We build shaft heads for machine tools and textile machines. Each end of the shaft needs a combined bearing: one compact unit that carries radial load and thrust in one direction. Two units, set opposed, locate the shaft both ways. Separate bearings have taken too much length in our heads.

The shaft is not hardened. Its shoulder pushes the unit towards an end cover, which is screwed to the housing face and can carry the thrust. The housing bore is plain, with no step inside. We can shape the cover's inner face to suit the unit.

The radial load always points the same way. The unit must not creep round in the housing, and the fitter must be able to see which way round it goes. Oil arrives through a groove in the housing bore, which we can place to suit. The machine supplies the seals. Fitters handle the unit off the shaft, so it must not shed parts.

| Need | Target or limit |
|---|---|
| Shaft | 45 mm, k5; shoulder 55 mm across |
| Housing and cover | Housing bore 60 mm, K6; cover bore 55 mm |
| Bore and outside tolerances | ISO 492, normal class |
| Overall length | At most 26 mm |
| Width at the cover | At most 70 mm across |
| Mass | At most 200 g |
| Static load, each alone | 30 kN radial; 8 kN thrust |
| Mean running load at 1,500 rpm | 1.5 kN radial with 0.3 kN thrust, for 5,000 h |
| Top speed, in oil | 3,000 rpm |
| Oil temperature | Up to 100 °C |
| Volume | 10,000 a year |
| Factory cost | At most €40 |

## Design

**What 7.5 mm of radius must hold**

Between the 45 mm shaft and the 60 mm housing there is 7.5 mm a side. The radial load of 30 kN is nearly four times the thrust, so the two loads need different rolling elements. The shaft is soft, so the unit must bring its own inner raceway.

The radius divides into a 1.98 mm sleeve wall, a 2.5 mm needle, 0.02 mm of play and a 3 mm outer ring wall. Thrust goes to a row of balls behind the needles.

| Choice | Alternative | Why it loses |
|---|---|---|
| Needles and balls in one unit | Needle bearing plus standard thrust ball bearing | The standard 45 mm thrust bearing is 65 mm across and will not enter the bore |
| Needles for radial load | One thin ball bearing | About 6 kN static at this bore, against 30 kN |
| Balls run on the outer ring's end | A separate front washer | One like the rear washer adds 4.6 mm and about 27 g: 28.1 mm and 207 g |
| Caged needles | Needles packed side by side | Neighbours rub at about 8 m/s at 3,000 rpm |

Running the balls on the ring also saves a fourth hardened and ground ring, which serves the cost aim.

**Forty needles for 30 kN**

The needles are 2.5 x 9.8 mm, with 9.2 mm of working length between their rounded ends. ISO 76 gives 44 x (1 - 2.5/51.5) x 40 x 9.2 x 2.5 = 38.5 kN; I rate the unit at 37 kN. Thirty-two needles would just reach 30 kN; forty leave a margin and still leave room for cage bars.

The tracks are 54 and 48.96 mm, which leaves 0.04 mm of diametral clearance before fitting. At their tightest, the shaft fit takes about 0.023 mm of it and the housing fit about 0.014 mm, so almost nothing may be left. The warm clearance must be worked out before release, and the sleeve's track ground smaller if it closes.

**Getting thrust to the shoulder without bending the washer**

Sixty-two 2 mm balls run on a 56 mm circle. At 90 degrees, straight along the axis, their load would meet the washer's back at 56 mm, outside the 55 mm shaft shoulder, and dish the washer. I tilt the contact to 70 degrees. The line then meets the back at 52.1 mm, just inside the band from 52 to 55 mm that the shoulder supports.

Each groove has a radius of 1.08 mm, or 0.54 of the ball's diameter, and one shoulder: outside on the ring, inside on the washer. Its other side runs out flat, so a tool and a grinding wheel can reach it.

For full grooves, ISO 76 gives about 60 x 62 x 2² x sin 70° = 14 kN. I rate these one-sided grooves at 10 kN, where each ball carries 10,000 / (62 x sin 70°) = 172 N.

The washer slides on the sleeve with 0.10 mm of diametral play and centres itself on the balls. This leaves the radial load to the needles.

**A collar, because the bore is plain**

A plain 60 mm ring could rest on the cover, but nothing would stop it from sliding deeper into the housing. A 62.5 x 4.3 mm collar is clamped between housing and cover. At 10 kN its front face bears on about 630 mm² of cover, or 16 MPa.

Eight notches, 3.2 mm wide, take 3 mm cover tabs against creep. A 1.6 mm slot between one pair takes an index pin. The 1.5 mm oil hole lies opposite the slot, 5.2 mm behind the housing face. The fitter turns the slot towards the load, which keeps the hole out of the loaded zone.

**Staying together off the shaft**

The sleeve has a front lip, 0.3 mm clear of a rib in the outer ring. A snap ring near the sleeve's rear end keeps the washer on. Lip clearance and washer travel add up to about 0.6 mm, so the gap between a race's shoulder and the flat facing it can open from 1.7 to about 2.3 mm, more than a ball's diameter. The cages hold the balls and needles, but handling must show that the balls drop back into their grooves.

The unit has no preload spring, so the machine must keep the balls seated, by springs behind the washer or by the opposed unit. Shaft end play between opposed units must stay within 0.1 mm, so that the lips remain clear.

**Two cages that share the rear end**

The needle cage runs between the rib and the washer, with 0.2 mm at each end. Its front ring lies outside the needles' pitch circle and its rear ring inside it. Both mould halves can therefore draw along the axis without slides, and the rear ring passes inside the ball cage.

From 20 to 100 °C the cage outgrows the steel by about 25.75 x 80 x 0.00004 = 0.08 mm in radius. The needles have 0.19 mm before the inner lips touch them.

The ball cage is a flat ring with 0.78 mm teeth between the balls. It is 1.04 mm thick over its staked beads, in the 1.4 mm gap.

**Materials and processes at 10,000 a year**

| Piece | Material | Process | What it asks of the shape |
|---|---|---|---|
| Outer ring | 100Cr6, 61 HRC | Turn from tube, mill, drill, tumble, harden, grind | Reliefs 1.1 mm wide beside ground shoulders; round notch corners |
| Sleeve | 100Cr6, 61 HRC | Turn from tube, mill, harden, grind | Relief behind the lip; round-bottomed groove |
| Thrust washer | 100Cr6, 61 HRC | Turn from tube, harden, grind | Ball groove open to the rim |
| Snap ring | Spring steel | Coil wire, crop, tumble | Coiled tighter than its groove |
| Needle cage | PA6-GF30 | Injection mould | Draft on every wall; no undercut along the axis |
| Ball cage | DC01 strip | Stamp, tumble, stake | One thickness; pockets open at the rim |

The cost aim rules out milling forty windows in a metal needle cage: at this volume one mould pays for itself. Needles to ISO 3096 and balls to ISO 3290 are bought.

The sleeve's lip also carries a small flat, 0.3 mm deep and 0.8 mm long.

**Order of assembly**

1. Slide the sleeve into the outer ring from the collar end.
2. Snap the needles into their cage from outside and slide the set in from the rear.
3. Load the balls into their cage, stake it, and lay the set in the ring's groove.
4. Slide the washer on.
5. Spread the snap ring over the sleeve's lead-in until it closes in its groove.

**Check against the brief**

| Target | Verdict |
|---|---|
| Shaft, housing and cover | Met: 45 mm bore, 60 mm seat; the 52.8 mm lip clears the cover bore by 1.1 mm a side |
| ISO 492 tolerances | To be gauged |
| Length, 26 mm | Met: 23.5 mm |
| Width, 70 mm | Met: 62.5 mm |
| Mass, 200 g | Met: 180 g |
| 30 kN radial | To be tested, because the needles' ends overhang the housing's support; rated at 37 kN |
| 8 kN thrust | To be tested; rated at 10 kN |
| 5,000 h | To be tested; with an estimated 3 kN dynamic thrust rating, (3/0.3)³ million turns is 11,000 h. Spring load or preload counts as thrust, and the total must stay below 0.39 kN. The needles, at about 19 kN by ISO 281, reach (19/1.5)^(10/3) million turns, over 50,000 h |
| 3,000 rpm | To be tested; estimated limit 4,500 rpm in oil |
| 100 °C | To be tested for oil ageing and swelling of the needle cage; its clearance covers the growth from heat |
| 10,000 a year | To be proved in production |
| No creep, visible position | Met by notches and slot, with tabs and pin in the cover |
| No shed parts | To be tested by handling |
| €40 | Not costed; the shared ball race, moulded cage, stamped cage and bought rolling elements serve it |

Weak spots that remain:

- Thrust life is short under heavy load. A steady 1 kN gives only (3/1)³ = 27 million turns, or 300 h at 1,500 rpm.
- The cover is essential, because the housing fit does not hold thrust.
- Friction on the washer's back can pass some radial load to the balls, by estimate up to 0.15 of the thrust.
- The needles overhang the housing's support by 0.8 mm in front and 0.6 mm behind, where the ring wall must bridge. If the 30 kN test dents the track there, the needles must be shortened.
- The needle cage's mould halves shut on each other at only 0.75 degrees, so its windows need checking for flash. Three degrees would leave the rear ring about 0.3 mm thick instead of 0.85 mm.
- A worn unit is replaced whole.

design.py (build123d, millimetres) builds the pieces and their assembly, and ends with product, the parts list, where each made piece names the folder of its shop programs. Its other words: bodies: what moves as one, the first standing still; joins: how the copies of a body hold; joints: a tree, each at 0 in the pose drawn; flexible: thin and springy; couples: gears, screws, belts and cables; order: each copy with the way it comes from, and how far; show: about six seconds of the product at work; stands: false if it is held, hung or bolted down; mounted: what a wall, door or bench holds; set: formed after fitting; part_of: the larger machine; in_place: wound, tied or threaded where it sits; yearly: how many are made in a year; spec: the ratings, loads, sizes and flows of such a product.

FILE: design.py
"""Flanged combined bearing, 45 x 60 x 23.5: caged needles take radial load, one row of balls takes thrust."""
from math import cos, radians, tan

from build123d import *


# Needles to ISO 3096
NEEDLE_D, NEEDLE_L, NEEDLE_EDGE, NEEDLES = 2.5, 9.8, 0.3, 40
NEEDLE_CIRCLE, NEEDLE_Z, RADIAL_PLAY = 51.5, 9.5, 0.04

# Needle cage, heights from its front face; it runs between the outer ring's rib and the washer
NEEDLE_CAGE_BORE, NEEDLE_CAGE_D, NEEDLE_CAGE_W, CAGE_DRAFT = 49.8, 53.5, 14.2, 0.75
WINDOW_D, WINDOW_L, WINDOW_DRAFT, END_RING_W, CAGE_FLOAT = 2.7, 10, 0.5, 1.5, 0.2
INNER_LIP_GAP, OUTER_LIP_GAP = 2.2, 2.4  # a needle snaps in past the outer lips
BAR_L = 12.5  # the bars end short of the ball cage; the rear ring passes inside it
NEEDLE_CAGE_Z = NEEDLE_Z - WINDOW_L / 2 - END_RING_W

# Balls to ISO 3290 and their cage
BALL_D, BALLS, BALL_CIRCLE, BALL_Z = 2, 62, 56, 16.7
BALL_CAGE_D, BALL_CAGE_T, POCKET_D = 57.2, 0.76, 2.06
BALL_CAGE_BORE = 51.8
STAKE_D, STAKE_DEPTH, BEAD_BORE, BEAD_W, BEAD_H = 2.8, 0.12, 1.8, 0.12, 0.14
GROOVE_R, GROOVE_DEPTH, CONTACT_ANGLE = 1.08, 0.3, 70  # the line of contact leans toward the shaft's shoulder
GROOVE_SHIFT = Vector(BALL_D / 2 - GROOVE_R, 0).rotate(Axis.Z, -CONTACT_ANGLE)  # ball's centre to groove's centre
RACE_GAP = BALL_D - 2 * GROOVE_DEPTH

# Outer ring, heights from the collar's front face
SEAT_D, SEAT_END = 60, 14  # tolerance to ISO 492, for a K6 housing
COLLAR_D, COLLAR_W = 62.5, 4.3
COVER_BORE = 55  # the machine's end cover must clamp the collar to the housing: it takes the thrust
NOSE_D, NOSE_FILLET, RING_W = 57.9, 0.5, BALL_Z - RACE_GAP / 2
MOUTH_D, MOUTH_DEPTH, MOUTH_FILLET = 54, 1.1, 0.5
RELIEF_W, RELIEF_DEPTH, EDGE = 1.1, 0.3, 0.2
RIB_D, RIB_END = 49.6, NEEDLE_CAGE_Z - CAGE_FLOAT
TRACK_D = NEEDLE_CIRCLE + NEEDLE_D
RING_GROOVE = Vector(BALL_CIRCLE / 2, BALL_Z) + GROOVE_SHIFT
RING_FLOOR = RING_GROOVE.Y - GROOVE_R
NOTCH_W, NOTCH_L, NOTCH_DEPTH, NOTCH_R = 3.2, 2.7, 1.1, 0.9
NOTCH_PAIRS, NOTCH_SPREAD = 4, 10.5
NOTCH_ANGLES = [360 / NOTCH_PAIRS * i + side * NOTCH_SPREAD for i in range(NOTCH_PAIRS) for side in (-1, 1)]
SLOT_W = 1.6
OIL_HOLE_D, OIL_HOLE_Z = 1.5, NEEDLE_Z  # opposite the index slot, under an oil groove in the housing

# Thrust washer, heights from its front face
WASHER_D, WASHER_W, WASHER_Z = 59.4, 4.6, BALL_Z + RACE_GAP / 2  # it clears the housing's bore by 0.6
WASHER_BORE = 49.06  # 49 E7: it slides on the sleeve and centres on the balls
SHOULDER_D = 55  # the shaft's shoulder or spring ring backs it on the line of contact, and turns it
RECESS_D, RECESS_DEPTH, RECESS_FILLET, RECESS_EDGE = 51.6, 2.6, 0.5, 0.4  # room to spread the snap ring
WASHER_GROOVE = Vector(BALL_CIRCLE / 2, BALL_Z - WASHER_Z) - GROOVE_SHIFT
WASHER_FLOOR = WASHER_GROOVE.Y + GROOVE_R

# Sleeve, heights from its front face
BORE, CHAMFER = 45, 0.6  # tolerance to ISO 492, for a k5 shaft
SLEEVE_Z, LIP_D = -1.5, 52.8
FLAT_DEPTH, FLAT_L = 0.3, 0.8
END_FLOAT = 0.3  # the lip runs clear of the rib; off its shaft it keeps the unit together and the balls in their grooves
LEAD_IN, LEAD_IN_DEPTH = 0.9, 0.5
SLEEVE_W = WASHER_Z + WASHER_W - SLEEVE_Z
LIP_W = MOUTH_DEPTH - END_FLOAT - SLEEVE_Z
RACE_D = NEEDLE_CIRCLE - NEEDLE_D - RADIAL_PLAY

# Snap ring behind the washer, sunk past its middle so that the washer's chamfer presses it home
WIRE_D, SNAP_ARC, SNAP_FREE = 1.2, 335, 20
SNAP_GROOVE_D, SNAP_GROOVE_R, SNAP_Z = 47.6, 0.65, SLEEVE_W - 2
SNAP_CIRCLE = SNAP_GROOVE_D + WIRE_D

SLOT_RISE, FLAT_RISE = 8.5, 52


def band(bore, outside, start, end):
    """Half section of a plain ring."""
    return Pos(bore / 2, start) * Rectangle((outside - bore) / 2, end - start, align=Align.MIN, mode=Mode.PRIVATE)


def corners(section, *places):
    """The corners of a half section at these (diameter, height) places."""
    return [section.vertices().sort_by_distance((d / 2, z, 0))[0] for d, z in places]


def row(circle, count):
    """Places of one row of rolling elements, each with its X axis outward."""
    return PolarLocations(circle / 2, count, 180 / count)


def make_outer_ring():
    with BuildPart() as ring:
        with BuildSketch(Plane.XZ) as section:
            add(band(RIB_D, COLLAR_D, 0, COLLAR_W))
            add(band(RIB_D, SEAT_D, COLLAR_W, SEAT_END))
            add(band(RIB_D, NOSE_D, SEAT_END, RING_W))
            # Mouth for the sleeve's lip
            add(band(0, MOUTH_D, 0, MOUTH_DEPTH), mode=Mode.SUBTRACT)
            # Needle track, open to the rear, with a grinding relief beside the rib
            add(band(0, TRACK_D, RIB_END, RING_W), mode=Mode.SUBTRACT)
            add(band(0, TRACK_D + 2 * RELIEF_DEPTH, RIB_END, RIB_END + RELIEF_W), mode=Mode.SUBTRACT)
            # Grinding relief behind the collar
            add(band(SEAT_D - 2 * RELIEF_DEPTH, SEAT_D, COLLAR_W, COLLAR_W + RELIEF_W), mode=Mode.SUBTRACT)
            # Ball groove with its shoulder outside; its floor runs out flat to the bore
            with Locations(RING_GROOVE):
                Circle(GROOVE_R, mode=Mode.SUBTRACT)
            add(band(0, 2 * RING_GROOVE.X, RING_FLOOR, RING_W), mode=Mode.SUBTRACT)
            chamfer(corners(section, (COLLAR_D, 0), (COLLAR_D, COLLAR_W), (SEAT_D, SEAT_END)), EDGE)
            chamfer(corners(section, (MOUTH_D, 0), (TRACK_D, RING_FLOOR)), EDGE)
            fillet(corners(section, (MOUTH_D, MOUTH_DEPTH)), MOUTH_FILLET)
            fillet(corners(section, (NOSE_D, SEAT_END)), NOSE_FILLET)
        revolve(axis=Axis.Z)
        # Notches for locking tabs
        with BuildSketch():
            with Locations([Rot(Z=angle) * Pos(COLLAR_D / 2, 0) for angle in NOTCH_ANGLES]):
                RectangleRounded(2 * NOTCH_DEPTH, NOTCH_W, NOTCH_R)
        extrude(amount=NOTCH_L, mode=Mode.SUBTRACT)
        # Index slot
        with Locations((COLLAR_D / 2, 0, COLLAR_W)):
            Hole(SLOT_W / 2, COLLAR_W)
        # Oil hole
        with Locations(Pos(-SEAT_D / 2, 0, OIL_HOLE_Z) * Rot(Y=-90)):
            Hole(OIL_HOLE_D / 2, (SEAT_D - RIB_D) / 2)
    return ring.part


def make_sleeve():
    with BuildPart() as sleeve:
        with BuildSketch(Plane.XZ) as section:
            add(band(BORE, LIP_D, 0, LIP_W))
            add(band(BORE, RACE_D, LIP_W, SLEEVE_W))
            # Grinding relief behind the lip
            add(band(RACE_D - 2 * RELIEF_DEPTH, RACE_D, LIP_W, LIP_W + RELIEF_W), mode=Mode.SUBTRACT)
            # Groove for the snap ring
            with Locations((SNAP_GROOVE_D / 2 + WIRE_D, SNAP_Z)):
                SlotOverall(2 * WIRE_D, 2 * SNAP_GROOVE_R, mode=Mode.SUBTRACT)
            # Lead-in for needles, washer and snap ring
            with Locations((RACE_D / 2, SLEEVE_W)):
                Polygon((0, -LEAD_IN), (0, 0), (-LEAD_IN_DEPTH, 0), align=None, mode=Mode.SUBTRACT)
            chamfer(corners(section, (BORE, 0), (BORE, SLEEVE_W), (LIP_D, 0)), CHAMFER)
        revolve(axis=Axis.Z)
        # Flat on the lip's back edge
        with Locations((LIP_D / 2 - FLAT_DEPTH, 0, LIP_W)):
            Box(CHAMFER, LIP_D, FLAT_L, align=(Align.MIN, Align.CENTER, Align.MAX), mode=Mode.SUBTRACT)
    return sleeve.part


def make_thrust_washer():
    with BuildPart() as washer:
        with BuildSketch(Plane.XZ) as section:
            add(band(WASHER_BORE, WASHER_D, 0, WASHER_W))
            add(band(0, RECESS_D, WASHER_W - RECESS_DEPTH, WASHER_W), mode=Mode.SUBTRACT)
            # Ball groove with its shoulder inside; its floor runs out flat to the rim
            with Locations(WASHER_GROOVE):
                Circle(GROOVE_R, mode=Mode.SUBTRACT)
            add(band(2 * WASHER_GROOVE.X, WASHER_D, 0, WASHER_FLOOR), mode=Mode.SUBTRACT)
            chamfer(corners(section, (WASHER_BORE, 0), (WASHER_D, WASHER_FLOOR), (WASHER_D, WASHER_W), (RECESS_D, WASHER_W)), EDGE)
            chamfer(corners(section, (WASHER_BORE, WASHER_W - RECESS_DEPTH)), RECESS_EDGE)
            fillet(corners(section, (RECESS_D, WASHER_W - RECESS_DEPTH)), RECESS_FILLET)
        revolve(axis=Axis.Z)
    return washer.part


def make_snap_ring():
    with BuildPart() as ring:
        with BuildSketch(Plane.XZ):
            with Locations((SNAP_CIRCLE / 2, 0)):
                Circle(WIRE_D / 2)
        revolve(axis=Axis.Z, revolution_arc=SNAP_ARC)
    return ring.part


def ball_cage_blank():
    """A flat ring whose rim cuts the pockets open, by less than a ball's width."""
    with BuildPart() as blank:
        Cylinder(BALL_CAGE_D / 2, BALL_CAGE_T)
        Hole(BALL_CAGE_BORE / 2)
        with row(BALL_CIRCLE, BALLS):
            Hole(POCKET_D / 2)
    return blank.part


def pocket_rims(*section):
    """A (diameter, height above the face) section turned round each ball pocket, on both faces."""
    outline = Polygon(*[(d / 2, BALL_CAGE_T / 2 + z) for d, z in section], align=None)
    rim = revolve(Plane.XZ * outline, Axis.Z)
    return [place * Rot(X=flip) * rim for place in row(BALL_CIRCLE, BALLS) for flip in (0, 180)]


def make_ball_cage():
    # Only its teeth stand between the balls, so that both grooves keep their shoulders
    # Ring punches stake both faces and raise a bead over each ball, which stays free to turn
    foot = POCKET_D + 2 * BEAD_W
    dents = pocket_rims((foot, 0), ((foot + STAKE_D) / 2, -STAKE_DEPTH), (STAKE_D, 0))
    beads = pocket_rims((POCKET_D, 0), (foot, 0), (BEAD_BORE + 2 * BEAD_W, BEAD_H), (BEAD_BORE, BEAD_H))
    with BuildPart() as cage:
        add(ball_cage_blank())
        add(beads)
        add(dents, mode=Mode.SUBTRACT)
        Cylinder(BALL_CAGE_D / 2, BALL_D, mode=Mode.INTERSECT)
    return cage.part


def drafted(d, length):
    """A round of the needle cage, narrowing from its front face."""
    return Solid.make_cone(d / 2, d / 2 - length * tan(radians(CAGE_DRAFT)), length)


def needle_windows(tight_end, way):
    """Half of each window, drafted from its closed end that way; the bars wrap the needle and end in lips."""
    length, r = WINDOW_L + END_RING_W, WINDOW_D / 2
    with BuildPart() as window:
        Cone(r, r + length * tan(radians(WINDOW_DRAFT)), length, align=(Align.CENTER, Align.CENTER, Align.MIN))
        with BuildSketch():
            Rectangle(WINDOW_D, OUTER_LIP_GAP if way > 0 else INNER_LIP_GAP)
        extrude(amount=length, taper=-WINDOW_DRAFT)
    return [place * Pos(Z=tight_end) * Rot(X=90 - 90 * way) * window.part for place in row(NEEDLE_CIRCLE, NEEDLES)]


def make_needle_cage():
    # The front ring lies outside the pitch circle and the rear ring inside it, so both mould halves draw along the axis
    pitch = drafted(NEEDLE_CIRCLE, NEEDLE_CAGE_W)
    outer_half = drafted(NEEDLE_CAGE_D, BAR_L) - pitch - needle_windows(END_RING_W, 1)
    inner_half = pitch - needle_windows(END_RING_W + WINDOW_L, -1)
    with BuildPart() as cage:
        add([outer_half, inner_half])
        add(drafted(NEEDLE_CAGE_BORE, NEEDLE_CAGE_W), mode=Mode.SUBTRACT)
    return cage.part


def make_needle():
    # Drawn without the few microns of relief at its ends
    with BuildPart() as needle:
        Cylinder(NEEDLE_D / 2, NEEDLE_L)
        fillet(needle.edges().filter_by(GeomType.CIRCLE), NEEDLE_EDGE)
    return needle.part


def make_ball():
    with BuildPart() as ball:
        Sphere(BALL_D / 2)
    return ball.part


CENTRE, AXIS, FRONT = [0, 0, COLLAR_D / 2], [0, 1, 0], [0, -1, 0]
POSE = Location(CENTRE, (-90, 0, 0))
NEEDLE_PLACES = [POSE * Pos(Z=NEEDLE_Z) * place for place in row(NEEDLE_CIRCLE, NEEDLES)]
BALL_PLACES = [POSE * Pos(Z=BALL_Z) * place for place in row(BALL_CIRCLE, BALLS)]

if __name__ == "__main__":
    needle, ball = make_needle(), make_ball()
    assembly = Compound(children=[
        POSE * Rot(Z=-SLOT_RISE) * make_outer_ring(),  # Outer ring-1
        POSE * Pos(Z=SLEEVE_Z) * Rot(Z=-FLAT_RISE) * make_sleeve(),  # Sleeve-1
        POSE * Pos(Z=WASHER_Z) * make_thrust_washer(),  # Thrust washer-1
        POSE * Pos(Z=SLEEVE_Z + SNAP_Z) * make_snap_ring(),  # Snap ring-1
        POSE * Pos(Z=NEEDLE_CAGE_Z) * make_needle_cage(),  # Needle cage-1
        POSE * Pos(Z=BALL_Z) * make_ball_cage(),  # Ball cage-1
        *[place * needle for place in NEEDLE_PLACES],  # Needle
        *[place * ball for place in BALL_PLACES],  # Ball
    ])

# Turns of each cage, and of each rolling element in its cage, for one turn of the shaft
BALL_SPAN = BALL_D * cos(radians(CONTACT_ANGLE))
NEEDLE_ORBIT, BALL_ORBIT = (1 - NEEDLE_D / NEEDLE_CIRCLE) / 2, (1 - BALL_SPAN / BALL_CIRCLE) / 2
NEEDLE_SPIN, BALL_SPIN = -NEEDLE_ORBIT * TRACK_D / NEEDLE_D, BALL_ORBIT * (BALL_CIRCLE + BALL_SPAN) / BALL_D
needles = {f"Needle-{i}": place for i, place in enumerate(NEEDLE_PLACES, 1)}
balls = {f"Ball-{i}": place for i, place in enumerate(BALL_PLACES, 1)}


def hinge(name, on, moves, place=POSE):
    return {"name": name, "type": "hinge", "on": on, "moves": moves,
            "at": list(place.position), "axis": list(place.z_axis.direction)}


def rolling(joint, ratio, element, race):
    return {"follows": joint, "drive": "shaft", "ratio": ratio, "between": [element, race], "friction": True, "planet": True}


product = {
    "name": "Flanged combined needle and thrust ball bearing",
    "yearly": 10000,
    "part_of": "machine tool",
    "stands": False,
    "mounted": ["Outer ring-1"],
    "pieces": {
        "Outer ring": {"folder": "outer_ring", "material": "bearing steel 100Cr6", "finish": "steel"},
        "Sleeve": {"folder": "sleeve", "material": "bearing steel 100Cr6", "finish": "steel"},
        "Thrust washer": {"folder": "thrust_washer", "material": "bearing steel 100Cr6", "finish": "steel"},
        "Snap ring": {"folder": "snap_ring", "material": "spring steel", "finish": "steel", "flexible": True},
        "Needle cage": {"folder": "needle_cage", "material": "PA6-GF30", "finish": "black plastic"},
        "Ball cage": {"folder": "ball_cage", "material": "steel DC01", "finish": "steel", "set": True},
        "Needle": {"bought": "hardened needle roller 2.5 x 9.8, ISO 3096", "material": "bearing steel 100Cr6", "finish": "steel"},
        "Ball": {"bought": "BALL 2"},
    },
    "bodies": {
        "ring": ["Outer ring-1"],
        "sleeve": ["Sleeve-1", "Thrust washer-1", "Snap ring-1"],
        "needle cage": ["Needle cage-1"],
        "ball cage": ["Ball cage-1"],
        **{name.lower(): [name] for name in needles | balls},
    },
    "joins": [["Snap ring-1", "Sleeve-1", "snap"]],
    "joints": [
        # Off its shaft the sleeve also floats endwise, between its snap ring and its lip, and the washer is free on it
        hinge("shaft", "ring", "sleeve"),
        hinge("needle orbit", "ring", "needle cage"),
        hinge("ball orbit", "ring", "ball cage"),
        # Needles and balls have no axles: they lie free in their pockets and the races carry them
        *[hinge(f"{name} spin", "needle cage", name.lower(), place) for name, place in needles.items()],
        *[hinge(f"{name} spin", "ball cage", name.lower(), place * Rot(Y=CONTACT_ANGLE - 180)) for name, place in balls.items()],
    ],
    "couples": [
        rolling("needle orbit", NEEDLE_ORBIT, "Needle-1", "Outer ring-1"),
        rolling("ball orbit", BALL_ORBIT, "Ball-1", "Outer ring-1"),
        *[rolling(f"{name} spin", NEEDLE_SPIN, name, "Sleeve-1") for name in needles],
        *[rolling(f"{name} spin", BALL_SPIN, name, "Thrust washer-1") for name in balls],
    ],
    "order": [
        {"put": ["Outer ring-1"]},
        {"put": ["Sleeve-1"], "from": FRONT, "travel": 30},
        {"group": "needle set", "steps": [
            {"put": ["Needle cage-1"]},
            *[{"put": [name], "from": list(place.x_axis.direction), "travel": 6} for name, place in needles.items()]]},
        {"put": ["@needle set"], "from": AXIS, "travel": 20},
        {"group": "ball set", "steps": [{"put": ["Ball cage-1"]}, {"put": list(balls), "from": AXIS, "travel": 5}]},
        {"put": ["@ball set"], "from": AXIS, "travel": 15},
        {"put": ["Thrust washer-1"], "from": AXIS, "travel": 15},
        {"put": ["Snap ring-1"], "in_place": "opened"},  # spread over the sleeve's lead-in, it closes in its groove
    ],
    "show": [{"move": {"shaft": 360}, "seconds": 6, "steady": True}],
    "spec": {
        "size": [COLLAR_D, SLEEVE_W, COLLAR_D],
        "grams": 180,
        "mates": [["Sleeve-1", "bearing bore 45"], ["Outer ring-1", "bearing outside 60"],
                  ["Outer ring-1", f"end cover on the collar, bore {COVER_BORE}"],
                  ["Thrust washer-1", f"shaft shoulder {SHOULDER_D}"]],
        # Static ratings to ISO 76, radial and thrust, each alone
        "loads": [{"on": "Sleeve-1", "newtons": 37000, "way": [0, 0, -1]},
                  {"on": "Thrust washer-1", "newtons": 10000, "way": FRONT}],
    },
}
